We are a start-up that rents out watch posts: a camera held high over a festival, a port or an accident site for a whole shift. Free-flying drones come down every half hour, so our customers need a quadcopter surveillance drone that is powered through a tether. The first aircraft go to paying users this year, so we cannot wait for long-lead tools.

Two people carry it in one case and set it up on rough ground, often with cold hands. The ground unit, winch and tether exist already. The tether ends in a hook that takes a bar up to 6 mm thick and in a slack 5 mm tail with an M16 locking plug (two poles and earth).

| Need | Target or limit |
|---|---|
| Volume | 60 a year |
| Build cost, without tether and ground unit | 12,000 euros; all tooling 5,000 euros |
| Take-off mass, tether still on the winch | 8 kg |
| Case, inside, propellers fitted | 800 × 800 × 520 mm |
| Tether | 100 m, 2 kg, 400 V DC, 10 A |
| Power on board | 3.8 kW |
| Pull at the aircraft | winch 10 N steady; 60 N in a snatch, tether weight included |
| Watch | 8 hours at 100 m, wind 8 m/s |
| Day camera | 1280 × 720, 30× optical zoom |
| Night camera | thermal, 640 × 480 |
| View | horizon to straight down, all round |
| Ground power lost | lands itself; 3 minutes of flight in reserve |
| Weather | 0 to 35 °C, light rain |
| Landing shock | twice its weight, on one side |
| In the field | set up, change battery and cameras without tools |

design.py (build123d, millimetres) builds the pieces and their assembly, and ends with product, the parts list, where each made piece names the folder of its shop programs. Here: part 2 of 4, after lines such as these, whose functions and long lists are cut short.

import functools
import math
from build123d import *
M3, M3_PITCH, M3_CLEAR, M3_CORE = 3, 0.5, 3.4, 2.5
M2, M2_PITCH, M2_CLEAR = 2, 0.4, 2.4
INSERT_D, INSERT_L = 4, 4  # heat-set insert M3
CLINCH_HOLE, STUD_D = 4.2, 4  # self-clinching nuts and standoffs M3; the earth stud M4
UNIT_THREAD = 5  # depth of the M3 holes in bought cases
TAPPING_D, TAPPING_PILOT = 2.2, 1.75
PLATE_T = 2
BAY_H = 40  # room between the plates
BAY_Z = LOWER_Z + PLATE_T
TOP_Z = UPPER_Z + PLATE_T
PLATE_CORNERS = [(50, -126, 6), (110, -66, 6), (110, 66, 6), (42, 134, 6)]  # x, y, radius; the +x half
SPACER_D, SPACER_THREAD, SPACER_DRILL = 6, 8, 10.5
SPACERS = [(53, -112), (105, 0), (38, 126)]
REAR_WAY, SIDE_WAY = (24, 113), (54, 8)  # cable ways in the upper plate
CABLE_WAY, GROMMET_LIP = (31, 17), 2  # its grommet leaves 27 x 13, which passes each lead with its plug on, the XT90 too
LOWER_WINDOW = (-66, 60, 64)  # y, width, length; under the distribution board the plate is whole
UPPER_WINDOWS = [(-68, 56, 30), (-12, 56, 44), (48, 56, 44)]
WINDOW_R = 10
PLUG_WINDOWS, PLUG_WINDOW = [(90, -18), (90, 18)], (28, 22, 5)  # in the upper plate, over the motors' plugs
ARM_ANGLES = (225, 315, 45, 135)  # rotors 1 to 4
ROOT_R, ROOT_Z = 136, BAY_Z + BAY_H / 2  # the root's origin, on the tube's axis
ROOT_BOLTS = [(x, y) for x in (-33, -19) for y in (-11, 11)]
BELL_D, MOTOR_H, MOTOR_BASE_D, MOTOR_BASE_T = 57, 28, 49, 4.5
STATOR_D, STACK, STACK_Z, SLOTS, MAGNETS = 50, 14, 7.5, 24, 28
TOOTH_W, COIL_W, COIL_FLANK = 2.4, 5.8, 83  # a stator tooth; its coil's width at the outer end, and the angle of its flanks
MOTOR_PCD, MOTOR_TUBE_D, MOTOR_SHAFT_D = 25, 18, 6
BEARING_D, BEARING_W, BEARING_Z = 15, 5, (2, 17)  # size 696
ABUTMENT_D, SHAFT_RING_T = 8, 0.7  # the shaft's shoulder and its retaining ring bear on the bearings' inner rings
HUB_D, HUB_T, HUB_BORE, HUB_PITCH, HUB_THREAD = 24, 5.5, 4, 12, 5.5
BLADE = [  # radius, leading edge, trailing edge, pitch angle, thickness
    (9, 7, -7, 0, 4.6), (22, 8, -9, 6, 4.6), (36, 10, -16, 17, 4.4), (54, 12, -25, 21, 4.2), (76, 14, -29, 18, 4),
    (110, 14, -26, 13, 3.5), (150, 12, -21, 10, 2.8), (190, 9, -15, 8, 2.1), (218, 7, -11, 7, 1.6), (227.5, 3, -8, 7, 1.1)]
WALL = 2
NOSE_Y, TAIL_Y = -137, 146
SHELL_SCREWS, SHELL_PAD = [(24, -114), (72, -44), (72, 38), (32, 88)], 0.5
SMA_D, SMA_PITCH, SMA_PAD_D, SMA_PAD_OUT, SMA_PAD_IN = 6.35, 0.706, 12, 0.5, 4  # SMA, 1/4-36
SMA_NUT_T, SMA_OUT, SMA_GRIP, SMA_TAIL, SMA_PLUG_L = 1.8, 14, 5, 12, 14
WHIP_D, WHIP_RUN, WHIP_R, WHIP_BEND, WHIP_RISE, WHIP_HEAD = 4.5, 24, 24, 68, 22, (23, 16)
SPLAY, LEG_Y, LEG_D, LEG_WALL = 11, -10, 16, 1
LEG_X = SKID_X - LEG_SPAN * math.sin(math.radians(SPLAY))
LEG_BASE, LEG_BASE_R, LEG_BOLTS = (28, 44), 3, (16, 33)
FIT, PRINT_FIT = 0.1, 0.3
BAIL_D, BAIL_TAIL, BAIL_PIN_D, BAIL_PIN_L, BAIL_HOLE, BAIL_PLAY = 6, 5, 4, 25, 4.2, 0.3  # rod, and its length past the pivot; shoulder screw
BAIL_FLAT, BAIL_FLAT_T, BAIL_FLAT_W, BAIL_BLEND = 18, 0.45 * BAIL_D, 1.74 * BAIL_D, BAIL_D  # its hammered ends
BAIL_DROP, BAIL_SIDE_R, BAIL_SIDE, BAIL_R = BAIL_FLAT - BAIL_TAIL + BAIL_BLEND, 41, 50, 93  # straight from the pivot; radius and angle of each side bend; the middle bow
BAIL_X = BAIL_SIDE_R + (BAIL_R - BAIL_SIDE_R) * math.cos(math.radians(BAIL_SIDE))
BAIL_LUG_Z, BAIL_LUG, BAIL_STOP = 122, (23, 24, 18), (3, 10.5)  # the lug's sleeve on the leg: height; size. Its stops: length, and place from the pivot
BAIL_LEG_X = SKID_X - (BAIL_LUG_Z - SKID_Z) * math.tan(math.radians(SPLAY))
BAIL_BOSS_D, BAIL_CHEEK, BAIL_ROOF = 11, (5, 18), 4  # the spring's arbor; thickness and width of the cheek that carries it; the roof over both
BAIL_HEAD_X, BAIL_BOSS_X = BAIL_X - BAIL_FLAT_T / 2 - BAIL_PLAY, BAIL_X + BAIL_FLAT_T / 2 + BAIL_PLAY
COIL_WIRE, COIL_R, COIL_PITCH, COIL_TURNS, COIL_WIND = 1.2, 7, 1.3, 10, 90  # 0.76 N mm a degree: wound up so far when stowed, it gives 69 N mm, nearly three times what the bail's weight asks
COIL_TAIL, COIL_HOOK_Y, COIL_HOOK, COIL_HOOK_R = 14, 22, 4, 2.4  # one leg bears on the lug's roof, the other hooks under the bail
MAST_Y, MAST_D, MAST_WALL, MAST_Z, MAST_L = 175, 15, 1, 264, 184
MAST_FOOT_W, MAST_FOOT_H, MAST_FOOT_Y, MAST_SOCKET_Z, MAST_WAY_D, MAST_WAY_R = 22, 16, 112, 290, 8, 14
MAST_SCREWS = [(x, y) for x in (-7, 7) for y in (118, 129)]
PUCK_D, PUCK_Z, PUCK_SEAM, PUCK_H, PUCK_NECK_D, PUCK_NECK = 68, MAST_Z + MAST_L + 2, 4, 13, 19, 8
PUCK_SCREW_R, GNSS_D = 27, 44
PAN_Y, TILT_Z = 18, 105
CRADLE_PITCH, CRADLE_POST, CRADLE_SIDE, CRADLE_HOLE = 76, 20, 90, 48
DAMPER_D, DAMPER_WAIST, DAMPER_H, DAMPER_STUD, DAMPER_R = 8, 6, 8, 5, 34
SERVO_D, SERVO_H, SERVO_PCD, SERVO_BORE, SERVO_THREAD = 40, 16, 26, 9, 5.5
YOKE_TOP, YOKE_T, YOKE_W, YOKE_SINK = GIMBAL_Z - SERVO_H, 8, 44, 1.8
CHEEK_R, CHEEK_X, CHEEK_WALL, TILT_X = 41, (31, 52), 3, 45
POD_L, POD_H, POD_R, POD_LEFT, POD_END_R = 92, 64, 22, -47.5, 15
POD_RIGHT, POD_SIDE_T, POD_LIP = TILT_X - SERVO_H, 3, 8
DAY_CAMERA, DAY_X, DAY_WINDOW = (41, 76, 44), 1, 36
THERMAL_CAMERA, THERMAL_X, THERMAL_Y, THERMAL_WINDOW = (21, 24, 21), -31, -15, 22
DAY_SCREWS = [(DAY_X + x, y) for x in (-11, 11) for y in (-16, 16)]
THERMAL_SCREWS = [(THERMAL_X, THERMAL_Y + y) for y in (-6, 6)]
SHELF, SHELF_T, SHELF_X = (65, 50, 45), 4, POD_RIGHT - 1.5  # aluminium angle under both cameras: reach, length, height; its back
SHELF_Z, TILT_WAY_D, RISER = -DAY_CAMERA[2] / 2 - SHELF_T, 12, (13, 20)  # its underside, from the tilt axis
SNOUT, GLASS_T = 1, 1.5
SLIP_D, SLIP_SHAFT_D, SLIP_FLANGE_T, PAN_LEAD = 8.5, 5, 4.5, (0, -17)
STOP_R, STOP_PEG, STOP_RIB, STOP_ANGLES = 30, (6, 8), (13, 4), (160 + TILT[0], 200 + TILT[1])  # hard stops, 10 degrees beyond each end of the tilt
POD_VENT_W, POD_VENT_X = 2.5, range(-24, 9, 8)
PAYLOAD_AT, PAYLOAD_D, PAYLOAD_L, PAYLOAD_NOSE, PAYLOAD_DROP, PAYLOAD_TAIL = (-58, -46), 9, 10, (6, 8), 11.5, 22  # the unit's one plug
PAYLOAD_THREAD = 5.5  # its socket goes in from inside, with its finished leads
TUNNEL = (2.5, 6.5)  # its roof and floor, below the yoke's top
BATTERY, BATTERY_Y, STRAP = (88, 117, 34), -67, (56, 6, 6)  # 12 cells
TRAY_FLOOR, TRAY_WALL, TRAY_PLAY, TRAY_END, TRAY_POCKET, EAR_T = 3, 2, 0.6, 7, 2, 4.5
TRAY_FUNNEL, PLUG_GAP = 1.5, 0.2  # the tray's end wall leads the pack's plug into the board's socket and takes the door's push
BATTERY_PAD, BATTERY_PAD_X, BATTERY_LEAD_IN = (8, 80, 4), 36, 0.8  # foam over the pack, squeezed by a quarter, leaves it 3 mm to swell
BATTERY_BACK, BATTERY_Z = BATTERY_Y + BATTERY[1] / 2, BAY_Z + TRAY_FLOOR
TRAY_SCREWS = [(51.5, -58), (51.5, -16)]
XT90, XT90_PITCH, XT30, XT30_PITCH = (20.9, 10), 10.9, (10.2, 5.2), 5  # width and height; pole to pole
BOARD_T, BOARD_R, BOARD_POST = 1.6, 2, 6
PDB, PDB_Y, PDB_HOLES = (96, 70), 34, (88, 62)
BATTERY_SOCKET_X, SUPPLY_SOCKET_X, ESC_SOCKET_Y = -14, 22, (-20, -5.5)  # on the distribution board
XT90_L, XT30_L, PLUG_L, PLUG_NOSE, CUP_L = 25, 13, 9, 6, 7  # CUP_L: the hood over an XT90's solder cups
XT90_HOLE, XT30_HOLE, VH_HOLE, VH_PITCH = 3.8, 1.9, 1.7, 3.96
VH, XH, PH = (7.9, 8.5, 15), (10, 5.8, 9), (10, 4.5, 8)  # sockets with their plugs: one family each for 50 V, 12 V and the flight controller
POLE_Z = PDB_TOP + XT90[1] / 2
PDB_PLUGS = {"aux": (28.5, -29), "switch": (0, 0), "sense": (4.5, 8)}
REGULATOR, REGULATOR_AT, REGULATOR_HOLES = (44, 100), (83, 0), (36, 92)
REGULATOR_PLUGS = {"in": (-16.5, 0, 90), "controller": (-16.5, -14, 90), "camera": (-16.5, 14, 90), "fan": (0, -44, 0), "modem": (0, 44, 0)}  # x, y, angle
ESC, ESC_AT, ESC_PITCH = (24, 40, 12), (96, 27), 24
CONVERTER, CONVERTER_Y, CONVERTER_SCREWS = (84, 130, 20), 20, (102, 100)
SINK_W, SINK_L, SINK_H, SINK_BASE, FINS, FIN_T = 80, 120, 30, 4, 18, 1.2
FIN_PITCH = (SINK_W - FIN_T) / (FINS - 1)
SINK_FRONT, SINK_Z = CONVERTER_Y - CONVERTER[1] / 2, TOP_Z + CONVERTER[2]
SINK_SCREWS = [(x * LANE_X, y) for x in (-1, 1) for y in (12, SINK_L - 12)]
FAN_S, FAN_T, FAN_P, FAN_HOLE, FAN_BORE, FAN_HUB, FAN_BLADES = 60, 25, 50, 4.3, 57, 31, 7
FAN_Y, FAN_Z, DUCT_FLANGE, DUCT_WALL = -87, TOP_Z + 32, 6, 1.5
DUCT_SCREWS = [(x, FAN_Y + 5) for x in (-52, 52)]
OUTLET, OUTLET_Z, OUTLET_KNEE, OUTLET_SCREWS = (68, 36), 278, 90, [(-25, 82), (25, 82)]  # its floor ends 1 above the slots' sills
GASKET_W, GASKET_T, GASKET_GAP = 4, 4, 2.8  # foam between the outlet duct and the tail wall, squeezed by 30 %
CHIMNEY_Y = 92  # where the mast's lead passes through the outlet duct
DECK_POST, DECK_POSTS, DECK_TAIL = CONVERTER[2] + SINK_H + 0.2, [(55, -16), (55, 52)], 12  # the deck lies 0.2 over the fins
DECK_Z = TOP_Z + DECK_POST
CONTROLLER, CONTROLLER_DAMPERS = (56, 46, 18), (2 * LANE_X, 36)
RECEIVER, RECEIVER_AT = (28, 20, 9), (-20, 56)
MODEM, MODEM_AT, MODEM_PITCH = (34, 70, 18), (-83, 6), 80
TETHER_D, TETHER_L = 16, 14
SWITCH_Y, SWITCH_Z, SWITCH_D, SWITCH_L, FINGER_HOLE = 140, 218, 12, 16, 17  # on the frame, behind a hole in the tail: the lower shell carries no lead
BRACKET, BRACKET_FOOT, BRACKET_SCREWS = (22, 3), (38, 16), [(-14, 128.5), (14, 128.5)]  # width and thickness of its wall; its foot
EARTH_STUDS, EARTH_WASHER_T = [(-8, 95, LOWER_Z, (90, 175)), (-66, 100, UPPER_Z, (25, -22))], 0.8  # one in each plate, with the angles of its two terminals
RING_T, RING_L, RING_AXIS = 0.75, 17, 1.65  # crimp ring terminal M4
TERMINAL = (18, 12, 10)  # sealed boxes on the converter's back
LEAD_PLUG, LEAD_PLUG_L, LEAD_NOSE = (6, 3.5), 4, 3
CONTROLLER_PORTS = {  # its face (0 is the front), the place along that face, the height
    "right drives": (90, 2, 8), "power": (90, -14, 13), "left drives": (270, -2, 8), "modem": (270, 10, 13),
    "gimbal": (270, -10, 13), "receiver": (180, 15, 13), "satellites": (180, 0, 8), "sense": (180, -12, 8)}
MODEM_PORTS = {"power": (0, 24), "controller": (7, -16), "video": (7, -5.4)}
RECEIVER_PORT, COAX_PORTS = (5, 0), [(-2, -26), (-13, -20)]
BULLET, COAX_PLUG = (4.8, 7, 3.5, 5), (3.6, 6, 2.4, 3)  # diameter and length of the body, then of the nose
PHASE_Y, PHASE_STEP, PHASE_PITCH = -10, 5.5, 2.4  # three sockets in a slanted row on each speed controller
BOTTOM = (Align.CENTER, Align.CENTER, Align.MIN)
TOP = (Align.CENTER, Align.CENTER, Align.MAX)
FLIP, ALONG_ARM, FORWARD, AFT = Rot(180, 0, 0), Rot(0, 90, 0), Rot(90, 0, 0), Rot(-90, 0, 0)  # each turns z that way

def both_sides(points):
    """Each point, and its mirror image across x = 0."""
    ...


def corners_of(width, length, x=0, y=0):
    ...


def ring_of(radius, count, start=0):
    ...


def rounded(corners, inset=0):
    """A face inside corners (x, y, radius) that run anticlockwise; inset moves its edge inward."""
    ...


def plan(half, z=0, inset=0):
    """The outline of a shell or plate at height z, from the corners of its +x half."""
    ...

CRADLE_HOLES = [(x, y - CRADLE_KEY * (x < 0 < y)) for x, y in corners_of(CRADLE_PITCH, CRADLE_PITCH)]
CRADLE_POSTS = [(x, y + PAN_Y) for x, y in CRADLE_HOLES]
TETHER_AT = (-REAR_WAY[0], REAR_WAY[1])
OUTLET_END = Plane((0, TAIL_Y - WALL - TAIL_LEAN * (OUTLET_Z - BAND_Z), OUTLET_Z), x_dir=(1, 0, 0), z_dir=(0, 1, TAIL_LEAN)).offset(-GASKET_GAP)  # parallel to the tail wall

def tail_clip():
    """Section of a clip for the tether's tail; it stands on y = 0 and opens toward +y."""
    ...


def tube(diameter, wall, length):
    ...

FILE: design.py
def make_bail_lug():
    """Sleeve on the +x leg, with a cheek that reaches aft to the camera's tilt axis and carries the bail's pivot there. The origin is on the leg's axis.."""
    (width, length, height), (thick, wide) = BAIL_LUG, BAIL_CHEEK
    y, z, floor = PAN_Y - LEG_Y, TILT_Z - BAIL_LUG_Z, -height / 2
    inner, seat, outer, tip = BAIL_HEAD_X - BAIL_LEG_X, BAIL_BOSS_X - BAIL_LEG_X, BAIL_HEAD_X + BAIL_PIN_L - BAIL_LEG_X, y + BAIL_STOP[1] + BAIL_STOP[0] / 2
    with BuildPart() as lug:
        with BuildSketch():
            RectangleRounded(width, length, 2.5)
        extrude(amount=height / 2, both=True)
        with Locations((inner, length / 4, floor)):  # roof
            Box(outer - inner, tip - length / 4, BAIL_ROOF, align=Align.MIN)
        with BuildSketch(Plane.YZ.offset(outer)):  # cheek
            add(rounded([(length / 4, -floor, 0), (length / 4, floor, 0), (length / 2, floor, 0), (y - wide / 2, z - wide / 2, 6), (tip, z - wide / 2, 6), (tip, floor + BAIL_ROOF, 0), (length / 2, -floor, 0)]))
        extrude(amount=-thick, dir=(1, 0, 0))
        with BuildSketch(Plane.YZ.offset(seat)), Locations((y, z)):
            Circle(BAIL_BOSS_D / 2)
        extrude(amount=outer - seat)
        with BuildSketch(Plane.YZ.offset(inner)):  # stops: the bail lies level at each end of its swing
            with Locations(*[(y + side * BAIL_STOP[1], z + BAIL_FLAT_W / 2) for side in (1, -1)]):
                Rectangle(BAIL_STOP[0], floor - z - BAIL_FLAT_W / 2, align=(Align.CENTER, Align.MIN))
        extrude(amount=seat - inner)
        with BuildSketch(Plane.XY.offset(floor)), Locations((0, tip)):  # clip for the tether's tail
            add(tail_clip())
        extrude(amount=BAIL_ROOF)
        Cylinder((LEG_D + PRINT_FIT) / 2, 3 * height, rotation=(0, -SPLAY, 0), mode=Mode.SUBTRACT)
        for place, size in (((0, 0), M3_CLEAR), ((y, z), BAIL_HOLE)):
            with BuildSketch(Plane.YZ), Locations(place):
                Circle(size / 2)
            extrude(amount=width, both=True, mode=Mode.SUBTRACT)
    return lug.part


def make_mirrored_bail_lug():
    with BuildPart() as lug:
        add(make_bail_lug())
        mirror(about=Plane.YZ, mode=Mode.REPLACE)
    return lug.part


def make_tether_bail():
    """Bow of rod with hammered ends. It swings about the camera's tilt axis, and the tether's hook settles in its middle,
    so that the pull acts near the middle of the rotors and never nears the camera.."""
    neck = BAIL_FLAT - BAIL_TAIL
    with BuildPart() as bail:
        with BuildLine() as bow:
            arc = JernArc((-BAIL_X, BAIL_DROP), (0, 1), BAIL_SIDE_R, -BAIL_SIDE)
            arc = JernArc(arc @ 1, arc % 1, BAIL_R, 2 * BAIL_SIDE - 180)
            JernArc(arc @ 1, arc % 1, BAIL_SIDE_R, -BAIL_SIDE)
        with BuildSketch(Plane.XZ.offset(-BAIL_DROP)), Locations((-BAIL_X, 0)):
            Circle(BAIL_D / 2)
        sweep(path=bow.line)
        for x in (-BAIL_X, BAIL_X):
            with BuildSketch(Plane.XZ.offset(-neck)), Locations((x, 0)):
                Rectangle(BAIL_FLAT_T, BAIL_FLAT_W)
            with BuildSketch(Plane.XZ.offset(-BAIL_DROP)), Locations((x, 0)):
                Circle(BAIL_D / 2)
            loft()
            with Locations((x, neck, 0)):
                Box(BAIL_FLAT_T, BAIL_FLAT, BAIL_FLAT_W, align=(Align.CENTER, Align.MAX, Align.CENTER))
        Cylinder(BAIL_HOLE / 2, 3 * BAIL_X, rotation=(0, 90, 0), mode=Mode.SUBTRACT)
    return bail.part


def coil_leg(y, z, hand):
    """Where a leg through y, z touches the coil: its angle from +y toward +z, and the leg's length."""
    length = math.sqrt(y * y + z * z - COIL_R ** 2)
    return math.degrees(math.atan2(z, y) + hand * math.atan2(length, COIL_R)), length


COIL_ROOF_Z, COIL_HOOK_Z = BAIL_LUG_Z - BAIL_LUG[2] / 2 - TILT_Z - COIL_WIRE / 2, -(BAIL_D + COIL_WIRE) / 2
(COIL_START, COIL_TAIL_L), (COIL_END, COIL_ARM_L) = coil_leg(-COIL_TAIL, COIL_ROOF_Z, -1), coil_leg(COIL_HOOK_Y, COIL_HOOK_Z, 1)
COIL_ANGLE = 360 * COIL_TURNS + COIL_START - COIL_END
COIL_L, COIL_X = COIL_PITCH * COIL_ANGLE / 360, BAIL_X + BAIL_D / 2 + 1
COIL_TIPS = (COIL_L, -COIL_TAIL, COIL_ROOF_Z), (-COIL_HOOK_R - COIL_HOOK, COIL_HOOK_Y, COIL_HOOK_Z)


def make_bail_spring():
    """It lifts the bail, with hook and tail, off the ground as soon as the tether slackens."""
    start, end = Vector(COIL_L, *ring_of(COIL_R, 1, COIL_START)[0]), Vector(0, *ring_of(COIL_R, 1, COIL_END)[0])
    with BuildPart() as spring:
        with BuildSketch(Plane.YZ.offset(-COIL_WIRE / 2)):
            Circle(COIL_R + COIL_WIRE / 2 + 0.01)
            Circle(COIL_R - COIL_WIRE / 2 - 0.01, mode=Mode.SUBTRACT)
        extrude(amount=COIL_L + COIL_WIRE + 0.01)
        with BuildLine() as tail:
            Line(start, COIL_TIPS[0])
        with BuildLine() as hook:
            FilletPolyline(end, (0, COIL_HOOK_Y, COIL_HOOK_Z), COIL_TIPS[1], radius=COIL_HOOK_R)
        for leg in (Wire(tail.edges()), Wire(hook.edges())):
            with BuildSketch(Plane(leg @ 0, z_dir=leg % 0)):
                Circle(COIL_WIRE / 2 - 0.005)
            sweep(path=leg)
    return spring.part


# ================================================================ mast
def make_mast_foot():
    """z = 0 lies on the upper plate and the mast stands on the z axis; its lead runs inside."""
    reach, seat = MAST_Y - MAST_FOOT_Y, MAST_Z - TOP_Z
    middle = MAST_FOOT_H / 2
    with BuildPart() as foot:
        with BuildSketch():
            Rectangle(MAST_FOOT_W, reach, align=(Align.CENTER, Align.MAX))
        extrude(amount=MAST_FOOT_H)
        Cylinder(MAST_FOOT_W / 2, MAST_SOCKET_Z - TOP_Z, align=BOTTOM)
        with BuildSketch(Plane.YZ):
            Polygon((TAIL_Y + 3 - MAST_Y, MAST_FOOT_H), (-5, MAST_FOOT_H), (-5, MAST_FOOT_H + 24), align=None)
        extrude(amount=5, both=True)
        with Locations((0, 0, seat)):
            Cylinder((MAST_D + PRINT_FIT) / 2, MAST_L, align=BOTTOM, mode=Mode.SUBTRACT)
        chamfer(foot.edges().group_by(Axis.Z)[-1], 0.6)
        with BuildLine(Plane.YZ) as way:
            FilletPolyline((-reach, middle), (0, middle), (0, seat + 1), radius=MAST_WAY_R)
        with BuildSketch(Plane.XZ.offset(reach)), Locations((0, middle)):
            Circle(MAST_WAY_D / 2)
        sweep(path=way.line, mode=Mode.SUBTRACT)
        with Locations(*[(x, y - MAST_Y) for x, y in MAST_SCREWS]):
            Cylinder(M3_CLEAR / 2, 3 * MAST_FOOT_H, mode=Mode.SUBTRACT)
    return foot.part


def make_mast():
    return tube(MAST_D, MAST_WALL, MAST_L)


def make_puck_base():
    """Dish on the mast's top; z = 0 is its underside."""
    rim = PUCK_D / 2
    with BuildPart() as base:
        with BuildSketch(Plane.XZ):
            Polygon((MAST_WAY_D / 2, -2), ((MAST_D + PRINT_FIT) / 2, -2), ((MAST_D + PRINT_FIT) / 2, -PUCK_NECK - 2), (PUCK_NECK_D / 2, -PUCK_NECK - 2), (PUCK_NECK_D / 2, -4), (PUCK_NECK_D / 2 + 4, 0),
                    (rim - 3, 0), (rim, PUCK_SEAM - 1), (rim, PUCK_SEAM), (rim - WALL - 0.2, PUCK_SEAM), (rim - WALL - 0.2, PUCK_SEAM + 1.5), (rim - 3.4, PUCK_SEAM + 1.5), (rim - 3.4, WALL), (MAST_WAY_D / 2, WALL), align=None)
        revolve(axis=Axis.Z)
        with PolarLocations(PUCK_SCREW_R, 3, 90):
            Cylinder(M2_CLEAR / 2, 10, mode=Mode.SUBTRACT)
    return base.part


def make_radome():
    """z = 0 is the puck's underside."""
    with BuildPart() as dome:
        for inset, mode in ((0, Mode.ADD), (WALL, Mode.SUBTRACT)):
            with BuildSketch(Plane.XZ):
                add(rounded([(0, PUCK_SEAM, 0), (PUCK_D / 2 - inset, PUCK_SEAM, 0), (PUCK_D / 2 - inset, PUCK_H - inset, 7 - inset), (0, PUCK_H - inset, 0)]))
            revolve(axis=Axis.Z, mode=mode)
        with Locations((0, 0, WALL)), PolarLocations(PUCK_SCREW_R, 3, 90):
            Cylinder(2.8, PUCK_H - 2 * WALL + 0.3, align=BOTTOM)
            Cylinder(TAPPING_PILOT / 2, 7, align=BOTTOM, mode=Mode.SUBTRACT)
    return dome.part


# ================================================================ camera unit
def make_yoke():
    """Arm from the pan motor to a round cheek that houses the tilt motor; the origin is where the axes cross."""
    top, (inner, outer) = YOKE_TOP - TILT_Z, CHEEK_X
    with BuildSketch(Plane.YZ) as cheek:
        with BuildLine():
            CenterArc((0, 0), CHEEK_R, 155, 230)
            Polyline(ring_of(CHEEK_R, 1, 25)[0], (YOKE_W / 2, top), (-YOKE_W / 2, top), ring_of(CHEEK_R, 1, 155)[0])
        make_face()
    with BuildPart() as yoke:
        extrude(Pos(inner, 0, 0) * cheek.sketch, amount=outer - inner, dir=(1, 0, 0))
        fillet(yoke.faces().sort_by(Axis.X)[-1].edges(), 3.5)
        with BuildSketch(Plane.XY.offset(top)):
            Circle(YOKE_W / 2)
            Rectangle(inner, YOKE_W, align=(Align.MIN, Align.CENTER))
        extrude(amount=-YOKE_T)
        with BuildSketch(Plane.YZ.offset(inner)):
            Circle(CHEEK_R - CHEEK_WALL)
        extrude(amount=outer - inner - CHEEK_WALL, mode=Mode.SUBTRACT)
        with BuildSketch(Plane.YZ.offset(inner + 2)):  # stops for the camera frame's peg
            for angle in STOP_ANGLES:
                with PolarLocations(STOP_R + 2, 1, angle):
                    Rectangle(*STOP_RIB)
        extrude(amount=outer - inner - 2 - CHEEK_WALL)
        with BuildSketch(Plane.XZ):  # tunnel for the leads
            roof, floor, wall = top - TUNNEL[0], top - TUNNEL[1], outer - CHEEK_WALL
            add(rounded([(-4, floor, 0), (TILT_X - 1, floor, 4), (TILT_X - 1, 30, 0), (wall, 30, 0), (wall, roof, 6), (-4, roof, 0)]))
        extrude(amount=4, both=True, mode=Mode.SUBTRACT)
        with Locations((0, 0, top)):
            Cylinder(SLIP_SHAFT_D / 2 + 0.1, 5, align=TOP, mode=Mode.SUBTRACT)  # takes the slip ring's shaft
        with Locations(Plane.YZ.offset(TILT_X)), PolarLocations(SERVO_PCD / 2, 4, 45):
            Cylinder(4.2, outer - TILT_X - CHEEK_WALL, align=BOTTOM)
        with Locations(Plane.YZ.offset(outer), Plane(Location((0, 0, top - YOKE_T), (180, 0, 0)))), PolarLocations(SERVO_PCD / 2, 4, 45):
            CounterBoreHole(M3_CLEAR / 2, 3.1, YOKE_SINK, YOKE_T)
    return yoke.part


HOOD_SCREW_X = POD_RIGHT - POD_SIDE_T - POD_LIP / 2
HOOD_PLANES = [Plane((HOOD_SCREW_X, y, -POD_H / 2), z_dir=(0, 0, -1)) for y in (-8, 8)] + [Plane((HOOD_SCREW_X, POD_L / 2, 0), z_dir=(0, 1, 0))]


def pod_section(x, inset):
    with BuildSketch(Plane.YZ.offset(x)) as section:
        RectangleRounded(POD_L - 2 * inset, POD_H - 2 * inset, POD_R - inset)
    return section.sketch


def make_camera_hood():
    """Slides over the cameras from the left; the origin is where the axes cross."""
    seam = POD_RIGHT - POD_SIDE_T
    with BuildPart() as room:
        extrude(pod_section(POD_LEFT + WALL, WALL), amount=seam - POD_LEFT)
        fillet(room.faces().sort_by(Axis.X)[0].edges(), POD_END_R - WALL)
    with BuildPart() as hood:
        extrude(pod_section(POD_LEFT, 0), amount=seam - POD_LEFT)
        fillet(hood.faces().sort_by(Axis.X)[0].edges(), POD_END_R)
        for x, window in ((DAY_X, DAY_WINDOW), (THERMAL_X, THERMAL_WINDOW)):
            with Locations(Plane.XZ.offset(POD_L / 2 + SNOUT) * Pos(x, 0)):
                Cylinder(window / 2 + 2.5, 14, align=TOP)
        add(room.part, mode=Mode.SUBTRACT)
        for x, window in ((DAY_X, DAY_WINDOW), (THERMAL_X, THERMAL_WINDOW)):
            with Locations(Plane.XZ.offset(POD_L / 2 + SNOUT) * Pos(x, 0)):
                CounterBoreHole(window / 2 - 1.5, window / 2 + 0.15, GLASS_T, 14)
        with Locations(*HOOD_PLANES):
            Cylinder(M2_CLEAR / 2, 3 * WALL, mode=Mode.SUBTRACT)
        for plane, length in ((Plane.XY.offset(-POD_H / 2), 30), (Plane.XZ.offset(-POD_L / 2), 18)):  # vents below and behind
            with BuildSketch(plane), Locations(*[(x, 0) for x in POD_VENT_X]):
                SlotOverall(length, POD_VENT_W, rotation=90)
            extrude(amount=WALL, mode=Mode.SUBTRACT)
    return hood.part


def make_camera_frame():
    """The pod's side, clamped between the tilt motor and the shelf; it carries only the hood and the stop peg."""
    seam = POD_RIGHT - POD_SIDE_T
    with BuildPart() as frame:
        extrude(pod_section(seam, 0), amount=POD_SIDE_T)
        extrude(pod_section(seam - POD_LIP, WALL + 0.15), amount=POD_LIP)
        extrude(pod_section(seam - POD_LIP, 2 * WALL), amount=POD_LIP, mode=Mode.SUBTRACT)
        with Locations((seam - POD_LIP / 2, -POD_L / 2, 0)):  # the lip leaves room for the day camera's lens
            Box(POD_LIP, 30, POD_H, mode=Mode.SUBTRACT)
        for plane in HOOD_PLANES:
            with Locations(plane.offset(-WALL - 0.15)):
                Box(POD_LIP, POD_LIP, 5.5, align=TOP)
                Cylinder(TAPPING_PILOT / 2, 5.5, align=TOP, mode=Mode.SUBTRACT)
        with Locations((SHELF_X, 0, SHELF_Z + SHELF[2] / 2)):  # the pocket that locates the shelf
            Box(SHELF[0], SHELF[1] + 2 * PRINT_FIT, SHELF[2] + PRINT_FIT, align=(Align.MAX, Align.CENTER, Align.CENTER), mode=Mode.SUBTRACT)
        with Locations(Plane.YZ.offset(POD_RIGHT) * Pos(-STOP_R, 0)):
            Cylinder(STOP_PEG[0] / 2, STOP_PEG[1], align=BOTTOM)
        with Locations(Plane.YZ.offset(seam)):
            Cylinder(TILT_WAY_D / 2, POD_SIDE_T, align=BOTTOM, mode=Mode.SUBTRACT)
            with PolarLocations(SERVO_PCD / 2, 4, 45):
                Cylinder(M3_CLEAR / 2, POD_SIDE_T, align=BOTTOM, mode=Mode.SUBTRACT)
    return frame.part


SHELF_HOLES = {M2_CLEAR: [(SHELF_X - x, -y) for x, y in DAY_SCREWS + THERMAL_SCREWS],
               M3_CORE: [(SHELF_X - HOOD_SCREW_X, plane.origin.Y) for plane in HOOD_PLANES[:2]]}  # room for the tips of two hood screws
UPRIGHT_HOLES = {TILT_WAY_D: [(0, -SHELF_Z)], M3_CLEAR: [(y, z - SHELF_Z) for y, z in ring_of(SERVO_PCD / 2, 4, 45)]}


def make_camera_shelf():
    """Aluminium angle from the tilt motor to both cameras and the stabiliser: loaded, it rings at 190 Hz, over the rotors' and the blades' beat in hover.
    The origin is the middle of its heel, and the shelf runs along +x."""
    reach, length, height = SHELF
    with BuildPart() as shelf:
        with BuildSketch(Plane.XZ):
            Rectangle(reach, SHELF_T, align=Align.MIN)
            Rectangle(SHELF_T, height, align=Align.MIN)
        extrude(amount=length / 2, both=True)
        for plane, holes in ((Plane.XY, SHELF_HOLES), (Plane.YZ, UPRIGHT_HOLES)):
            with BuildSketch(plane):
                for diameter, places in holes.items():
                    with Locations(*places):
                        Circle(diameter / 2)
            extrude(amount=SHELF_T, mode=Mode.SUBTRACT)
    return shelf.part


def make_thermal_riser():
    """Brings the thermal camera's axis level with the day camera's."""
    with BuildPart() as riser:
        with BuildSketch():
            RectangleRounded(*RISER, 2)
            with Locations(*[(0, y - THERMAL_Y) for _, y in THERMAL_SCREWS]):
                Circle(M2_CLEAR / 2, mode=Mode.SUBTRACT)
        extrude(amount=(DAY_CAMERA[2] - THERMAL_CAMERA[2]) / 2)
    return riser.part


# ================================================================ bought: motors, propellers, antennas
def make_motor_base():
    with BuildPart() as base:
        with BuildSketch():
            Circle(MOTOR_BASE_D / 2)
            with PolarLocations(MOTOR_BASE_D * 0.37, 4, 0):
                SlotOverall(15, 7, rotation=90, mode=Mode.SUBTRACT)
        extrude(amount=MOTOR_BASE_T)
        Cylinder(MOTOR_TUBE_D / 2, BEARING_Z[1] + BEARING_W, align=BOTTOM)
        Cylinder(BEARING_D / 2 - 1.5, 3 * MOTOR_H, mode=Mode.SUBTRACT)
        with Locations((0, 0, BEARING_Z[0] + BEARING_W)):
            Cylinder(BEARING_D / 2, 10, align=TOP, mode=Mode.SUBTRACT)
        with Locations((0, 0, BEARING_Z[1])):
            Cylinder(BEARING_D / 2, 10, align=BOTTOM, mode=Mode.SUBTRACT)
        with PolarLocations(MOTOR_PCD / 2, 4, 45):
            Cylinder(M3 / 2, MOTOR_BASE_T, align=BOTTOM, mode=Mode.SUBTRACT)
    return base.part


def make_motor_bearing():
    return tube(BEARING_D, (BEARING_D - MOTOR_SHAFT_D) / 2, BEARING_W)


def make_motor_stator():
    """Laminations, with their teeth's tips round the coils."""
    with BuildPart() as stator:
        with BuildSketch(Plane.XY.offset(STACK_Z)):
            Circle(STATOR_D / 2)
            Circle(STATOR_D / 2 - 1.5, mode=Mode.SUBTRACT)
            with PolarLocations(STATOR_D / 2, SLOTS, 180 / SLOTS):
                Rectangle(4, 1.2, mode=Mode.SUBTRACT)
            with PolarLocations(STATOR_D / 2 - 6, SLOTS):
                Rectangle(11, TOOTH_W)
            Circle(STATOR_D / 2 - 10)
            Circle(MOTOR_TUBE_D / 2, mode=Mode.SUBTRACT)
        extrude(amount=STACK)
    return stator.part


def make_motor_windings():
    with BuildPart() as coils:
        with BuildSketch(Plane.XY.offset(STACK_Z - 2)):
            with PolarLocations(STATOR_D / 2 - 5.8, SLOTS):
                Trapezoid(COIL_W, 8, COIL_FLANK, rotation=90)
        extrude(amount=STACK + 4)
        with Locations((0, 0, STACK_Z - 1.3)):  # the links between the coils
            Cylinder(STATOR_D / 2 - 9, 1)
            Cylinder(STATOR_D / 2 - 10, 1, mode=Mode.SUBTRACT)
        with Locations((0, 0, STACK_Z + STACK / 2)), PolarLocations(STATOR_D / 2 - 6, SLOTS):
            Box(11, TOOTH_W, STACK, mode=Mode.SUBTRACT)
    return coils.part


def make_motor_bell():
    lid = MOTOR_H - 4
    with BuildPart() as bell:
        with BuildSketch(Plane.XZ):
            Polygon((0, 1), (MOTOR_SHAFT_D / 2 - 0.02, 1), (MOTOR_SHAFT_D / 2 - 0.02, lid - 1.5), (9, lid - 1.5), (11, lid), (BELL_D / 2 - 1.5, lid), (BELL_D / 2 - 1.5, MOTOR_BASE_T + 1), (BELL_D / 2, MOTOR_BASE_T + 1),
                    (BELL_D / 2, lid), (BELL_D / 2 - 2, lid + 2), (11, lid + 2.5), (10, MOTOR_H), (HUB_BORE / 2 - 0.02, MOTOR_H), (HUB_BORE / 2 - 0.02, MOTOR_H + HUB_T + 1), (0, MOTOR_H + HUB_T + 1), align=None)
        revolve(axis=Axis.Z)
        with Locations((0, 0, BEARING_Z[1] + BEARING_W)):  # shoulder on the upper bearing
            Cylinder(ABUTMENT_D / 2, 1, align=BOTTOM)
        with Locations((0, 0, BEARING_Z[0])):  # the retaining ring under the lower bearing carries the thrust
            Cylinder(ABUTMENT_D / 2, SHAFT_RING_T, align=TOP)
        with BuildSketch(Plane.XY.offset(lid - 1)):  # air windows between six spokes
            Circle(BELL_D / 2 - 3.5)
            Circle(12.5, mode=Mode.SUBTRACT)
            with PolarLocations(BELL_D / 4, 6):
                Rectangle(BELL_D / 2, 4.5, mode=Mode.SUBTRACT)
        extrude(amount=5, mode=Mode.SUBTRACT)
        with Locations((0, 0, STACK_Z)), PolarLocations(STATOR_D / 2 + 1.3, MAGNETS):
            Box(2, 4.2, STACK, align=BOTTOM)
        with Locations((0, 0, MOTOR_H)), PolarLocations(HUB_PITCH / 2, 2):
            Cylinder(M3 / 2, HUB_THREAD, align=TOP, mode=Mode.SUBTRACT)
    return bell.part


def propeller(hand):
    """Two blades along x; hand is 1 for one that turns anticlockwise, seen from above."""
    with BuildPart() as blade:
        for radius, lead, trail, pitch, thick in BLADE:
            chord, c, s = (lead - trail) / math.cos(math.radians(pitch)), math.cos(math.radians(pitch)), math.sin(math.radians(pitch))
            nose = Plane((radius, hand * lead, HUB_T / 2 + lead * s / c), x_dir=(0, -hand * c, -s), z_dir=(-hand, 0, 0))
            with BuildSketch(nose):
                with BuildLine():
                    Spline((0, 0), (0.08 * chord, 0.38 * thick), (0.35 * chord, 0.6 * thick), (0.7 * chord, 0.42 * thick), (chord, 0.2))
                    Line((chord, 0.2), (chord, -0.2))
                    Spline((chord, -0.2), (0.7 * chord, -0.25 * thick), (0.35 * chord, -0.4 * thick), (0.08 * chord, -0.28 * thick), (0, 0))
                make_face()
        loft()
    with BuildPart() as prop:
        Cylinder(HUB_D / 2, HUB_T, align=BOTTOM)
        with PolarLocations(0, 2):
            add(blade.part)
        Cylinder(HUB_BORE / 2, 4 * HUB_T, mode=Mode.SUBTRACT)
        with PolarLocations(HUB_PITCH / 2, 2):
            Cylinder(1.6, 4 * HUB_T, mode=Mode.SUBTRACT)
    return prop.part


def make_propeller_ccw():
    return propeller(1)


def make_propeller_cw():
    return propeller(-1)


def make_antenna_plug():
    """SMA coupling; z = 0 is its mouth."""
    with BuildPart() as plug:
        with BuildSketch():
            RegularPolygon(4, 6, major_radius=False)
        extrude(amount=8)
        Cylinder(3.2, SMA_PLUG_L, align=BOTTOM)
        Cylinder(SMA_D / 2, SMA_GRIP, align=BOTTOM, mode=Mode.SUBTRACT)
    return plug.part


def make_antenna():
    """Stiff stem, bent toward x, and its mushroom head; z = 0 is the coupling's mouth."""
    with BuildPart() as antenna:
        with BuildLine(Plane.XZ) as stem:
            run = Line((0, SMA_PLUG_L), (0, WHIP_RUN))
            bend = JernArc(run @ 1, run % 1, WHIP_R, -WHIP_BEND)
            PolarLine(bend @ 1, WHIP_RISE, direction=bend % 1)
        with BuildSketch(Plane.XY.offset(SMA_PLUG_L)):
            Circle(WHIP_D / 2)
        sweep(path=stem.line)
        tip = stem.line.edges().sort_by(Axis.X)[-1]
        head = Plane(tip @ 1, z_dir=tip % 1)
        with Locations(head):
            add(antenna_head())
    return antenna.part


def antenna_head():
    with BuildPart() as head:
        Cylinder(WHIP_HEAD[0] / 2, WHIP_HEAD[1], align=BOTTOM)
        fillet(head.edges().filter_by(GeomType.CIRCLE), 3.5)
    return head.part


# ================================================================ frame
ROOT_BOLTS_AT = [(math.cos(a) * (ROOT_R + x) - math.sin(a) * y, math.sin(a) * (ROOT_R + x) + math.cos(a) * y) for a in map(math.radians, ARM_ANGLES) for x, y in ROOT_BOLTS]
LEG_BOLTS_AT = both_sides(corners_of(*LEG_BOLTS, LEG_X, LEG_Y))
ESCS_AT = [(math.copysign(ESC_AT[0], math.cos(a)), math.copysign(ESC_AT[1], math.sin(a))) for a in map(math.radians, ARM_ANGLES)]
ESC_BOLTS_AT = [(x, y + k * ESC_PITCH / 2) for x, y in ESCS_AT for k in (-1, 1)]
PDB_POSTS = corners_of(*PDB_HOLES, 0, PDB_Y)
REGULATOR_POSTS = corners_of(*REGULATOR_HOLES, *REGULATOR_AT)
CONVERTER_BOLTS_AT = corners_of(*CONVERTER_SCREWS, 0, CONVERTER_Y)
MODEM_BOLTS_AT = [(MODEM_AT[0], MODEM_AT[1] + k * MODEM_PITCH / 2) for k in (-1, 1)]
LUGS_AT = CONVERTER_BOLTS_AT + DUCT_SCREWS + MODEM_BOLTS_AT
DECK_NUTS, CRADLE_NUTS = corners_of(*CONTROLLER_DAMPERS), ring_of(DAMPER_R, 4)
LOWER_SEATS = {CLINCH_HOLE: both_sides(SHELL_SCREWS) + both_sides(TRAY_SCREWS) + BRACKET_SCREWS + PDB_POSTS, STUD_D: [EARTH_STUDS[0][:2]]}
UPPER_SEATS = {CLINCH_HOLE: LUGS_AT + MAST_SCREWS + REGULATOR_POSTS, STUD_D: [EARTH_STUDS[1][:2]]}
DECK_SEATS, CRADLE_SEATS = {CLINCH_HOLE: DECK_NUTS}, {CLINCH_HOLE: CRADLE_NUTS}


def plate(outline, seats):
    """A plate from its cut outline, with drilled seats for its self-clinching nuts, standoffs and stud."""
    with BuildPart() as piece:
        extrude(outline, amount=PLATE_T, dir=(0, 0, 1))
        for diameter, places in seats.items():
            with Locations(*places):
                Cylinder(diameter / 2, PLATE_T, align=BOTTOM, mode=Mode.SUBTRACT)
    return piece.part


def lower_plate_outline():
    with BuildSketch() as outline:
        add(plan(PLATE_CORNERS))
        with Locations(*ROOT_BOLTS_AT, *both_sides(SPACERS), *LEG_BOLTS_AT, *ESC_BOLTS_AT, *CRADLE_POSTS):
            Circle(M3_CLEAR / 2, mode=Mode.SUBTRACT)
        for place, size in ((PAYLOAD_AT, PAYLOAD_D + 0.3), (TETHER_AT, TETHER_D + 0.3)):
            with Locations(place):
                Circle(size / 2, mode=Mode.SUBTRACT)
        with Locations((0, LOWER_WINDOW[0])):
            RectangleRounded(*LOWER_WINDOW[1:], WINDOW_R, mode=Mode.SUBTRACT)
    return outline.sketch

def make_lower_plate():
    return plate(lower_plate_outline(), LOWER_SEATS)


def upper_plate_outline():
    with BuildSketch() as outline:
        add(plan(PLATE_CORNERS))
        with Locations(*ROOT_BOLTS_AT, *both_sides(SPACERS), *both_sides(DECK_POSTS)):
            Circle(M3_CLEAR / 2, mode=Mode.SUBTRACT)
        with Locations(*both_sides([REAR_WAY, SIDE_WAY])):
            SlotOverall(*CABLE_WAY, rotation=90, mode=Mode.SUBTRACT)
        for y, width, length in UPPER_WINDOWS:
            with Locations((0, y)):
                RectangleRounded(width, length, WINDOW_R, mode=Mode.SUBTRACT)
        with Locations(*both_sides(PLUG_WINDOWS)):
            RectangleRounded(*PLUG_WINDOW, mode=Mode.SUBTRACT)
    return outline.sketch


def make_upper_plate():
    return plate(upper_plate_outline(), UPPER_SEATS)


def deck_outline():
    """The deck also closes the heat sink's fins from above, and its tail carries the outlet duct."""
    with BuildSketch() as outline:
        with Locations((0, SINK_FRONT)):
            RectangleRounded(SINK_W + 4, SINK_L + DECK_TAIL, 4, align=(Align.CENTER, Align.MIN))
        with Locations(*OUTLET_SCREWS):
            Circle(M2_CLEAR / 2, mode=Mode.SUBTRACT)
        with Locations(*[(0, y) for _, y in DECK_POSTS]):
            SlotCenterToCenter(2 * DECK_POSTS[0][0], 14)
        with Locations(*both_sides(DECK_POSTS)):
            Circle(M3_CLEAR / 2, mode=Mode.SUBTRACT)
    return outline.sketch


def make_deck():
    return plate(deck_outline(), DECK_SEATS)


def cradle_outline():
    with BuildSketch() as outline:
        RectangleRounded(CRADLE_SIDE, CRADLE_SIDE, 7)
        Circle(CRADLE_HOLE / 2, mode=Mode.SUBTRACT)
        with Locations(*CRADLE_HOLES):
            Circle(M3_CLEAR / 2, mode=Mode.SUBTRACT)
    return outline.sketch


def make_cradle():
    return plate(cradle_outline(), CRADLE_SEATS)


def gimbal_plate_outline():
    with BuildSketch() as outline:
        Circle(SERVO_D / 2 + 3)
        for angle in (0, 90):
            SlotCenterToCenter(2 * DAMPER_R, 13, rotation=angle)
        with Locations(*CRADLE_NUTS, *ring_of(SERVO_PCD / 2, 4, 45)):
            Circle(M3_CLEAR / 2, mode=Mode.SUBTRACT)
        Circle(SLIP_D / 2 + 0.15, mode=Mode.SUBTRACT)
        with Locations(PAN_LEAD):
            Circle(3, mode=Mode.SUBTRACT)
    return outline.sketch


def make_gimbal_plate():
    return plate(gimbal_plate_outline(), {})


def post(length):
    """Round post, tapped M3 at both ends."""
    with BuildPart() as piece:
        Cylinder(SPACER_D / 2, length, align=BOTTOM)
        chamfer(piece.edges().filter_by(GeomType.CIRCLE), 0.3)
        with Locations(Location(), Location((0, 0, length), (180, 0, 0))):
            Cylinder(M3 / 2, SPACER_THREAD, align=BOTTOM, mode=Mode.SUBTRACT)
            Cylinder(M3_CORE / 2, SPACER_DRILL, align=BOTTOM, mode=Mode.SUBTRACT)
    return piece.part


def make_spacer():
    return post(BAY_H)


def make_deck_post():
    return post(DECK_POST)


def plug_section(size, inset=0):
    """The keyed section of an XT plug: two corners are cut off."""
    w, h, cut = size[0] / 2 - inset, size[1] / 2 - inset, size[1] / 4
    return rounded([(-w, -h, 0), (w - cut, -h, 0), (w, cut - h, 0), (w, h - cut, 0), (w - cut, h, 0), (-w, h, 0)])


def make_battery_tray():
    """Slide for the battery, open above and toward the door; z = 0 lies on the lower plate."""
    wide = BATTERY[0] + 2 * TRAY_PLAY
    with BuildPart() as tray:
        with BuildSketch(Plane.XZ.offset(-BATTERY_BACK - TRAY_END)):
            Rectangle(wide + 2 * TRAY_WALL, TRAY_FLOOR + BATTERY[2], align=(Align.CENTER, Align.MIN))
        extrude(amount=BATTERY[1] + TRAY_END)
        with Locations((0, BATTERY_Y, TRAY_FLOOR)):
            Box(wide, BATTERY[1], BAY_H, align=BOTTOM, mode=Mode.SUBTRACT)
        chamfer(tray.faces().sort_by(Axis.Y)[0].edges().filter_by(Axis.X).group_by(Axis.Z)[1], 1)
        with Locations((0, BATTERY_Y, 0)):
            Box(wide - 30, BATTERY[1] - 40, TRAY_FLOOR, align=BOTTOM, mode=Mode.SUBTRACT)
        with BuildSketch(Plane.YZ), Locations((BATTERY_Y, BAY_H / 2)), GridLocations(36, 0, 3, 1):
            RectangleRounded(26, 20, 5)
        extrude(amount=wide, both=True, mode=Mode.SUBTRACT)
        with BuildSketch():
            with Locations(*both_sides(TRAY_SCREWS)):
                RectangleRounded(12, 10, 1)
                Circle(M3_CLEAR / 2, mode=Mode.SUBTRACT)
        extrude(amount=EAR_T)
        with Locations(*[place for place in CRADLE_POSTS if place[1] < 0], *both_sides(SHELL_SCREWS[:1])):  # blind pockets keep two screw heads and two screw tips from the cells
            Cylinder(3.5, TRAY_POCKET, align=BOTTOM, mode=Mode.SUBTRACT)
        window = Plane.XZ.offset(-BATTERY_BACK) * Pos(BATTERY_SOCKET_X, POLE_Z - BAY_Z)  # for the pack's plug
        extrude(window * plug_section(XT90, -TRAY_PLAY), amount=TRAY_END, dir=(0, 1, 0), mode=Mode.SUBTRACT)
        loft([window * plug_section(XT90, -TRAY_PLAY - TRAY_FUNNEL), window * Pos(0, 0, -2 * TRAY_FUNNEL) * plug_section(XT90, -TRAY_PLAY)], mode=Mode.SUBTRACT)
    return tray.part


def make_switch_bracket():
    """Holds the arming switch on the lower plate's tail; z = 0 lies on the plate, and the switch bears on y = 0."""
    (width, wall), height = BRACKET, SWITCH_Z - BAY_Z
    with BuildPart() as bracket:
        with BuildSketch():
            RectangleRounded(*BRACKET_FOOT, 2, align=(Align.CENTER, Align.MAX))
            with Locations(*[(x, y - SWITCH_Y) for x, y in BRACKET_SCREWS]):
                Circle(M3_CLEAR / 2, mode=Mode.SUBTRACT)
        extrude(amount=EAR_T)
        with BuildSketch(Plane.XZ):
            Rectangle(width, height, align=(Align.CENTER, Align.MIN))
            with Locations((0, height)):
                Circle(width / 2)
                Circle((SWITCH_D + PRINT_FIT) / 2, mode=Mode.SUBTRACT)
        extrude(amount=wall)
        with BuildSketch(Plane.YZ):  # gusset
            Polygon((-wall, EAR_T), (-wall, 2 * EAR_T), (-wall - EAR_T, EAR_T), align=None)
        extrude(amount=width / 2, both=True)
    return bracket.part


def make_battery_pad():
    """Foam under the upper plate, which keeps the pack on the tray's floor."""
    with BuildPart() as pad:
        with BuildSketch():
            RectangleRounded(*BATTERY_PAD[:2], 3)
        extrude(amount=BATTERY_PAD[2])
    return pad.part


def sink_section():
    """Corners of the heat sink's section: x across, then the height."""
    points = [(-SINK_W / 2, 0), (SINK_W / 2, 0)]
    for k in (0, *range(2, FINS - 2), FINS - 1):
        right = SINK_W / 2 - k * FIN_PITCH
        points += [(right, SINK_BASE)] * (k > 0) + [(right, SINK_H), (right - FIN_T, SINK_H)] + [(right - FIN_T, SINK_BASE)] * (k < FINS - 1)
    return points


def make_heat_sink():
    with BuildPart() as sink:
        with BuildSketch(Plane.XZ):
            Polygon(*sink_section(), align=None)
        extrude(amount=-SINK_L)
        with Locations(*SINK_SCREWS):
            Cylinder(M3_CLEAR / 2, SINK_BASE, align=BOTTOM, mode=Mode.SUBTRACT)
    return sink.part


def make_duct():
    """Carries the fan and leads its air into the fins; the origin is the middle of the fan's seat."""
    length, drop = SINK_FRONT - FAN_Y - 0.3, FAN_Z - TOP_Z
    mouth = SINK_Z + (SINK_H + SINK_BASE) / 2 - FAN_Z
    with BuildPart() as duct:
        with BuildSketch(Plane.XZ):
            with Locations((0, -drop)):
                RectangleRounded(FAN_S + 2, drop + FAN_S / 2 + 1, 2, align=(Align.CENTER, Align.MIN))
            Circle(FAN_BORE / 2, mode=Mode.SUBTRACT)
        extrude(amount=-DUCT_FLANGE)
        for grow, mode in ((DUCT_WALL, Mode.ADD), (0, Mode.SUBTRACT)):
            with BuildSketch(Plane.XZ.offset(-DUCT_FLANGE)):
                RectangleRounded(FAN_BORE + 1 + 2 * grow, FAN_BORE + 1 + 2 * grow, FAN_BORE / 2 - 2 + grow)
            with BuildSketch(Plane.XZ.offset(-length)), Locations((0, mouth)):
                RectangleRounded(SINK_W - 2 + 2 * grow, SINK_H - SINK_BASE + 2 * grow, 3 + grow)
            loft(mode=mode)
        with BuildSketch(Plane.XY.offset(-drop)):
            with Locations((0, 5)):
                RectangleRounded(2 * DUCT_SCREWS[1][0] + 10, 10, 2)
                Rectangle(FAN_S - 10, 10, mode=Mode.SUBTRACT)
            with Locations(*[(x, y - FAN_Y) for x, y in DUCT_SCREWS]):
                Circle(M3_CLEAR / 2, mode=Mode.SUBTRACT)
        extrude(amount=EAR_T)
        with BuildSketch(Plane.XZ), GridLocations(FAN_P, FAN_P, 2, 2):
            Circle(INSERT_D / 2)
        extrude(amount=-DUCT_FLANGE, mode=Mode.SUBTRACT)
    return duct.part


def outlet_body(grow):
    """The outlet duct's passage, or its outside."""
    fins = (SINK_W - 2, DECK_Z - DUCT_WALL - SINK_Z - SINK_BASE)
    mouth, knee = (Plane((0, y, DECK_Z - DUCT_WALL - fins[1] / 2), x_dir=(1, 0, 0), z_dir=(0, 1, 0)) for y in (SINK_FRONT + SINK_L + 0.3, OUTLET_KNEE))
    with BuildPart() as body:
        for plane, (width, height) in ((mouth, fins), (knee, fins), (OUTLET_END, OUTLET)):
            with BuildSketch(plane):
                RectangleRounded(width + 2 * grow, height + 2 * grow, 3 + grow)
        loft(ruled=True)
    return body.part


def outlet_rim():
    with BuildSketch() as rim:
        RectangleRounded(OUTLET[0] + 2 * GASKET_W, OUTLET[1] + 2 * GASKET_W, 3 + GASKET_W)
        RectangleRounded(*OUTLET, 3, mode=Mode.SUBTRACT)
    return rim.sketch


def make_outlet_gasket():
    """Closed-cell foam on the outlet duct's flange; the canopy's leaning tail wall wedges onto it as it comes down."""
    with BuildPart() as gasket:
        extrude(outlet_rim(), amount=GASKET_T)
    return gasket.part


def make_outlet_duct():
    """Leads the hot air from the fins out through the tail's slots, so that the fan draws only fresh air; its floor falls 2 to the gasket, and rain runs out over the sills."""
    outside, passage = outlet_body(DUCT_WALL), outlet_body(0)
    with BuildPart() as duct:
        with Locations((0, CHIMNEY_Y, DECK_Z)):
            Cylinder(MAST_WAY_D / 2 + DUCT_WALL, 3 * SINK_H)
        with Locations(*[(x, y, DECK_Z) for x, y in OUTLET_SCREWS]):
            Cylinder(2.8, 7, align=TOP)
        add(outside, mode=Mode.INTERSECT)
        add(outside - passage)
        with BuildSketch(OUTLET_END):  # flange
            RectangleRounded(OUTLET[0] + 2 * GASKET_W, OUTLET[1] + 2 * GASKET_W, 3 + GASKET_W)
            RectangleRounded(OUTLET[0] + DUCT_WALL, OUTLET[1] + DUCT_WALL, 3 + DUCT_WALL / 2, mode=Mode.SUBTRACT)
        extrude(amount=-WALL)
        with Locations((0, CHIMNEY_Y, DECK_Z)):
            Cylinder(MAST_WAY_D / 2, 3 * SINK_H, mode=Mode.SUBTRACT)
        with Locations(*[(x, y, DECK_Z) for x, y in OUTLET_SCREWS]):
            Cylinder(TAPPING_PILOT / 2, 5.5, align=TOP, mode=Mode.SUBTRACT)
    return duct.part


def board(size, pitch, *pins):
    with BuildPart() as piece:
        with BuildSketch():
            RectangleRounded(*size, BOARD_R)
            with GridLocations(*pitch, 2, 2):
                Circle(1.6, mode=Mode.SUBTRACT)
            for diameter, places in pins:
                with Locations(*places):
                    Circle(diameter / 2, mode=Mode.SUBTRACT)
        extrude(amount=BOARD_T)
    return piece.part


XT90_AT = [(x, side * (PDB[1] / 2 - XT90_L + 0.5)) for x, side in ((SUPPLY_SOCKET_X, 1), (BATTERY_SOCKET_X, -1))]  # between each socket's pins
XT30_AT = both_sides([(PDB[0] / 2 - XT30_L + 0.5, y) for y in ESC_SOCKET_Y])


def pin_pairs(places, pitch, angle):
    return [(x + u, y + v) for x, y in places for u, v in ring_of(pitch / 2, 2, angle)]


def make_distribution_board():
    return board(PDB, PDB_HOLES, (XT90_HOLE, pin_pairs(XT90_AT, XT90_PITCH, 0)), (XT30_HOLE, pin_pairs(XT30_AT, XT30_PITCH, 90)), (VH_HOLE, pin_pairs([PDB_PLUGS["aux"]], VH_PITCH, 0)))


def make_regulator_board():
    x, y, angle = REGULATOR_PLUGS["in"]
    return board(REGULATOR, REGULATOR_HOLES, (VH_HOLE, pin_pairs([(x, y)], VH_PITCH, angle)))


# ================================================================ bought units
CONTROLLER_SOCKETS = {name: Rot(0, 0, face) * Pos(along, -CONTROLLER[face % 180 == 0] / 2, height) * FORWARD for name, (face, along, height) in CONTROLLER_PORTS.items()}
MODEM_SOCKETS = {name: Pos(x, y, MODEM[2]) for name, (x, y) in MODEM_PORTS.items()}
RECEIVER_SOCKET, SWITCH_SOCKET = Pos(*RECEIVER_PORT, RECEIVER[2]), Pos(0, 0, -SWITCH_L) * FLIP
COAX_SOCKETS = [Pos(x, y, MODEM[2]) for x, y in COAX_PORTS]
PHASE_SOCKETS = [Pos(k * PHASE_STEP, PHASE_Y + k * PHASE_PITCH, ESC[2]) for k in (-1, 0, 1)]


def case(size, radius=2, sockets=()):
    """A unit's housing, with keyed sockets for its leads."""
    with BuildPart() as piece:
        with BuildSketch():
            RectangleRounded(*size[:2], radius)
        extrude(amount=size[2])
        chamfer(piece.edges().group_by(Axis.Z)[-1], radius / 3)
        for socket in sockets:
            extrude(socket * plug_section(LEAD_PLUG, 0.51), amount=-LEAD_NOSE - 0.2, mode=Mode.SUBTRACT)
    return piece.part


def make_lead_plug():
    with BuildPart() as plug:
        extrude(plug_section(LEAD_PLUG), amount=LEAD_PLUG_L, dir=(0, 0, 1))
        extrude(plug_section(LEAD_PLUG, 0.5), amount=LEAD_NOSE, dir=(0, 0, -1))
    return plug.part


def round_plug(diameter, length, nose_d, nose_l):
    with BuildPart() as plug:
        Cylinder(diameter / 2, length, align=BOTTOM)
        Cylinder(nose_d / 2 + 0.01, nose_l, align=TOP)
    return plug.part


def make_battery():
    """z = 0 is its underside; its plug stands out of its back, and a pull strap is on its front."""
    with BuildPart() as pack:
        Box(*BATTERY, align=BOTTOM)
        fillet(pack.edges().filter_by(Axis.Y) + pack.edges().filter_by(Axis.X).group_by(Axis.Z)[-1].sort_by(Axis.Y)[-1:], 2)
        with BuildSketch(Plane.XY.offset(BATTERY[2] / 2 + 1)), Locations((0, -BATTERY[1] / 2)):
            SlotOverall(STRAP[0], 2 * STRAP[1])
            SlotOverall(STRAP[0] - 2, 2 * STRAP[1] - 2, mode=Mode.SUBTRACT)
        extrude(amount=STRAP[2])
    return pack.part


def xt_socket(size, length):
    """z = 0 is its mouth, and it lies on the board with its -y side."""
    with BuildPart() as socket:
        extrude(plug_section(size), amount=length, dir=(0, 0, -1))
        extrude(plug_section(size, 1.01), amount=PLUG_NOSE + 0.3, dir=(0, 0, -1), mode=Mode.SUBTRACT)
    return socket.part


def xt_plug(size, length, play=0):
    with BuildPart() as plug:
        extrude(plug_section(size), amount=length, dir=(0, 0, 1))
        extrude(plug_section(size, 1 + play), amount=PLUG_NOSE, dir=(0, 0, -1))
    return plug.part


def make_xt90_socket():
    return xt_socket(XT90, XT90_L)


def make_xt90_plug():
    return xt_plug(XT90, PLUG_L + CUP_L)


def make_xt30_socket():
    return xt_socket(XT30, XT30_L)


def make_xt30_plug():
    return xt_plug(XT30, PLUG_L)


def make_battery_plug():
    """Part of the pack, in whose back it floats: it goes straight into the distribution board's socket, with no lead between them."""
    with BuildPart() as plug:
        add(xt_plug(XT90, PDB_Y - PDB[1] / 2 - BATTERY_BACK - PLUG_GAP, 0.06))
        chamfer(plug.edges().group_by(Axis.Z)[0], BATTERY_LEAD_IN)
    return plug.part


def connector(width, depth, height):
    """A board socket with its plug."""
    with BuildPart() as plug:
        Box(width, depth, height - 2, align=BOTTOM)
        Box(width - 2, depth - 1.6, height, align=BOTTOM)
    return plug.part


def make_bus_connector():
    return connector(*VH)


def make_signal_connector():
    return connector(*XH)


def make_controller_connector():
    return connector(*PH)


def make_speed_controller():
    with BuildPart() as esc:
        add(case(ESC))
        with Locations((0, 7, ESC[2])), GridLocations(4.5, 0, 4, 1):
            Box(2, ESC[1] - 22, 1.5, align=TOP, mode=Mode.SUBTRACT)
        with Locations(*PHASE_SOCKETS):
            Cylinder(BULLET[2] / 2, BULLET[3] + 0.2, align=TOP, mode=Mode.SUBTRACT)
        with GridLocations(0, ESC_PITCH, 1, 2):
            Cylinder(M3 / 2, UNIT_THREAD, align=BOTTOM, mode=Mode.SUBTRACT)
    return esc.part


def make_converter():
    with BuildPart() as converter:
        add(case(CONVERTER, 3))
        with BuildSketch(), GridLocations(0, CONVERTER_SCREWS[1], 1, 2):
            SlotCenterToCenter(CONVERTER_SCREWS[0], 10)
        extrude(amount=EAR_T)
        with GridLocations(*CONVERTER_SCREWS, 2, 2):
            Cylinder(M3_CLEAR / 2, EAR_T, align=BOTTOM, mode=Mode.SUBTRACT)
        with Locations(*both_sides([(REAR_WAY[0], CONVERTER[1] / 2)])), Locations((0, 0, CONVERTER[2] / 2)):  # terminals
            Box(*TERMINAL)
        with Locations(*[(x, y - CONVERTER[1] / 2, CONVERTER[2]) for x, y in SINK_SCREWS]):
            Cylinder(M3 / 2, UNIT_THREAD, align=TOP, mode=Mode.SUBTRACT)
    return converter.part


def make_fan_frame():
    with BuildPart() as frame:
        with BuildSketch():
            RectangleRounded(FAN_S, FAN_S, 4)
            Circle(FAN_BORE / 2, mode=Mode.SUBTRACT)
            with GridLocations(FAN_P, FAN_P, 2, 2):
                Circle(FAN_HOLE / 2, mode=Mode.SUBTRACT)
        extrude(amount=FAN_T)
        Cylinder(FAN_HUB / 2, 3, align=BOTTOM)
        with PolarLocations((FAN_BORE + FAN_HUB) / 4, 3, -90):
            Box((FAN_BORE - FAN_HUB) / 2 + 2, 3.8, 3, align=BOTTOM)
        Cylinder(1.5, 10, align=BOTTOM)
    return frame.part


def make_fan_rotor():
    low, high = 3.4, FAN_T - 0.5
    with BuildPart() as rotor:
        with Locations((0, 0, (low + high) / 2)), PolarLocations((FAN_BORE + FAN_HUB) / 4 - 2, FAN_BLADES):
            Box((FAN_BORE - FAN_HUB) / 2, 21, 0.9, rotation=(60, 0, 0))
        with Locations((0, 0, low)):
            Cylinder(FAN_HUB / 2, high - low, align=BOTTOM)
        Cylinder(1.52, 10.05, align=BOTTOM, mode=Mode.SUBTRACT)
    return rotor.part


def make_flight_controller():
    with BuildPart() as unit:
        with BuildSketch():
            RectangleRounded(CONTROLLER_DAMPERS[0] + 11, CONTROLLER[1], 4)
            with GridLocations(*CONTROLLER_DAMPERS, 2, 2):
                Circle(M3_CLEAR / 2, mode=Mode.SUBTRACT)
        extrude(amount=PLATE_T)
        add(case(CONTROLLER, 4, CONTROLLER_SOCKETS.values()))
    return unit.part


def make_receiver():
    return case(RECEIVER, sockets=[RECEIVER_SOCKET])


def make_modem():
    with BuildPart() as modem:
        add(case(MODEM, sockets=MODEM_SOCKETS.values()))
        with BuildSketch():
            SlotCenterToCenter(MODEM_PITCH, 12, rotation=90)
            with GridLocations(0, MODEM_PITCH, 1, 2):
                Circle(M3_CLEAR / 2, mode=Mode.SUBTRACT)
        extrude(amount=EAR_T)
        with Locations(*COAX_SOCKETS):
            Cylinder(COAX_PLUG[2] / 2, COAX_PLUG[3] + 0.2, align=TOP, mode=Mode.SUBTRACT)
    return modem.part


def make_satellite_receiver():
    with BuildPart() as module:
        Cylinder(GNSS_D / 2, 3.5, align=BOTTOM)
        Box(25, 25, 7.5, align=BOTTOM)  # ceramic patch
    return module.part


def panel_nut(flats, thread, thickness):
    with BuildPart() as nut:
        with BuildSketch():
            RegularPolygon(flats / 2, 6, major_radius=False)
            Circle(thread / 2, mode=Mode.SUBTRACT)
        extrude(amount=thickness)
    return nut.part


def make_tether_socket():
    """z = 0 is the flange's face; the plug comes from -z."""
    with BuildPart() as socket:
        Cylinder(TETHER_D / 2, TETHER_L, align=BOTTOM)
        Cylinder(10.5, 3, align=TOP)
        Cylinder(9, 14, align=TOP)
        with Locations((0, 0, -4)):
            Cylinder(7.5, 10, align=TOP, mode=Mode.SUBTRACT)
            with PolarLocations(4, 3):
                Cylinder(1, 8, align=TOP)
    return socket.part


def make_payload_socket():
    """z = 0 is its mouth; the plug comes from -z, and the flange lies on the lower plate."""
    with BuildPart() as socket:
        Cylinder(PAYLOAD_D / 2, PAYLOAD_THREAD + PAYLOAD_L, align=BOTTOM)
        with Locations((0, 0, PAYLOAD_THREAD)):
            Cylinder(5.5, 1.5, align=BOTTOM)
        Cylinder(PAYLOAD_NOSE[0] / 2, PAYLOAD_NOSE[1] + 1, align=BOTTOM, mode=Mode.SUBTRACT)
    return socket.part


def make_payload_plug():
    """Elbow plug, in its socket's coordinates; the leads leave along x."""
    with BuildPart() as plug:
        Cylinder(PAYLOAD_NOSE[0] / 2 + 0.01, PAYLOAD_NOSE[1], align=BOTTOM)
        Cylinder(4.75, PAYLOAD_DROP + 5, align=TOP)
        with Locations(Pos(0, 0, -PAYLOAD_DROP) * ALONG_ARM):
            Cylinder(4, PAYLOAD_TAIL, align=BOTTOM)
    return plug.part


def make_ring_terminal():
    """The ring lies on z = 0 and the wire leaves along x."""
    with BuildPart() as terminal:
        with BuildSketch():
            Circle(4)
            Rectangle(8, 2.8, align=(Align.MIN, Align.CENTER))
            Circle(STUD_D / 2 + 0.15, mode=Mode.SUBTRACT)
        extrude(amount=RING_T)
        with Locations(Pos(RING_L, 0, RING_AXIS) * ALONG_ARM):
            Cylinder(2.15, 10, align=TOP)
    return terminal.part


def make_arming_switch():
    with BuildPart() as switch:
        Cylinder(SWITCH_D / 2, SWITCH_L, align=TOP)
        Cylinder(7.5, 1.5, align=BOTTOM)
        Cylinder(4.5, 3, align=BOTTOM)
        extrude(SWITCH_SOCKET * plug_section(LEAD_PLUG, 0.51), amount=-LEAD_NOSE - 0.2, mode=Mode.SUBTRACT)
    return switch.part


def make_antenna_socket():
    """SMA bulkhead jack; z = 0 is the outside of the canopy's pad."""
    with BuildPart() as jack:
        Cylinder(SMA_D / 2, SMA_OUT, align=BOTTOM)
        Cylinder(SMA_D / 2, SMA_PAD_IN, align=TOP)
        Cylinder(2, SMA_TAIL, align=TOP)
        with BuildSketch(Plane.XY.offset(-SMA_PAD_IN)):
            RegularPolygon(4.75, 6, major_radius=False)
        extrude(amount=-2)
    return jack.part
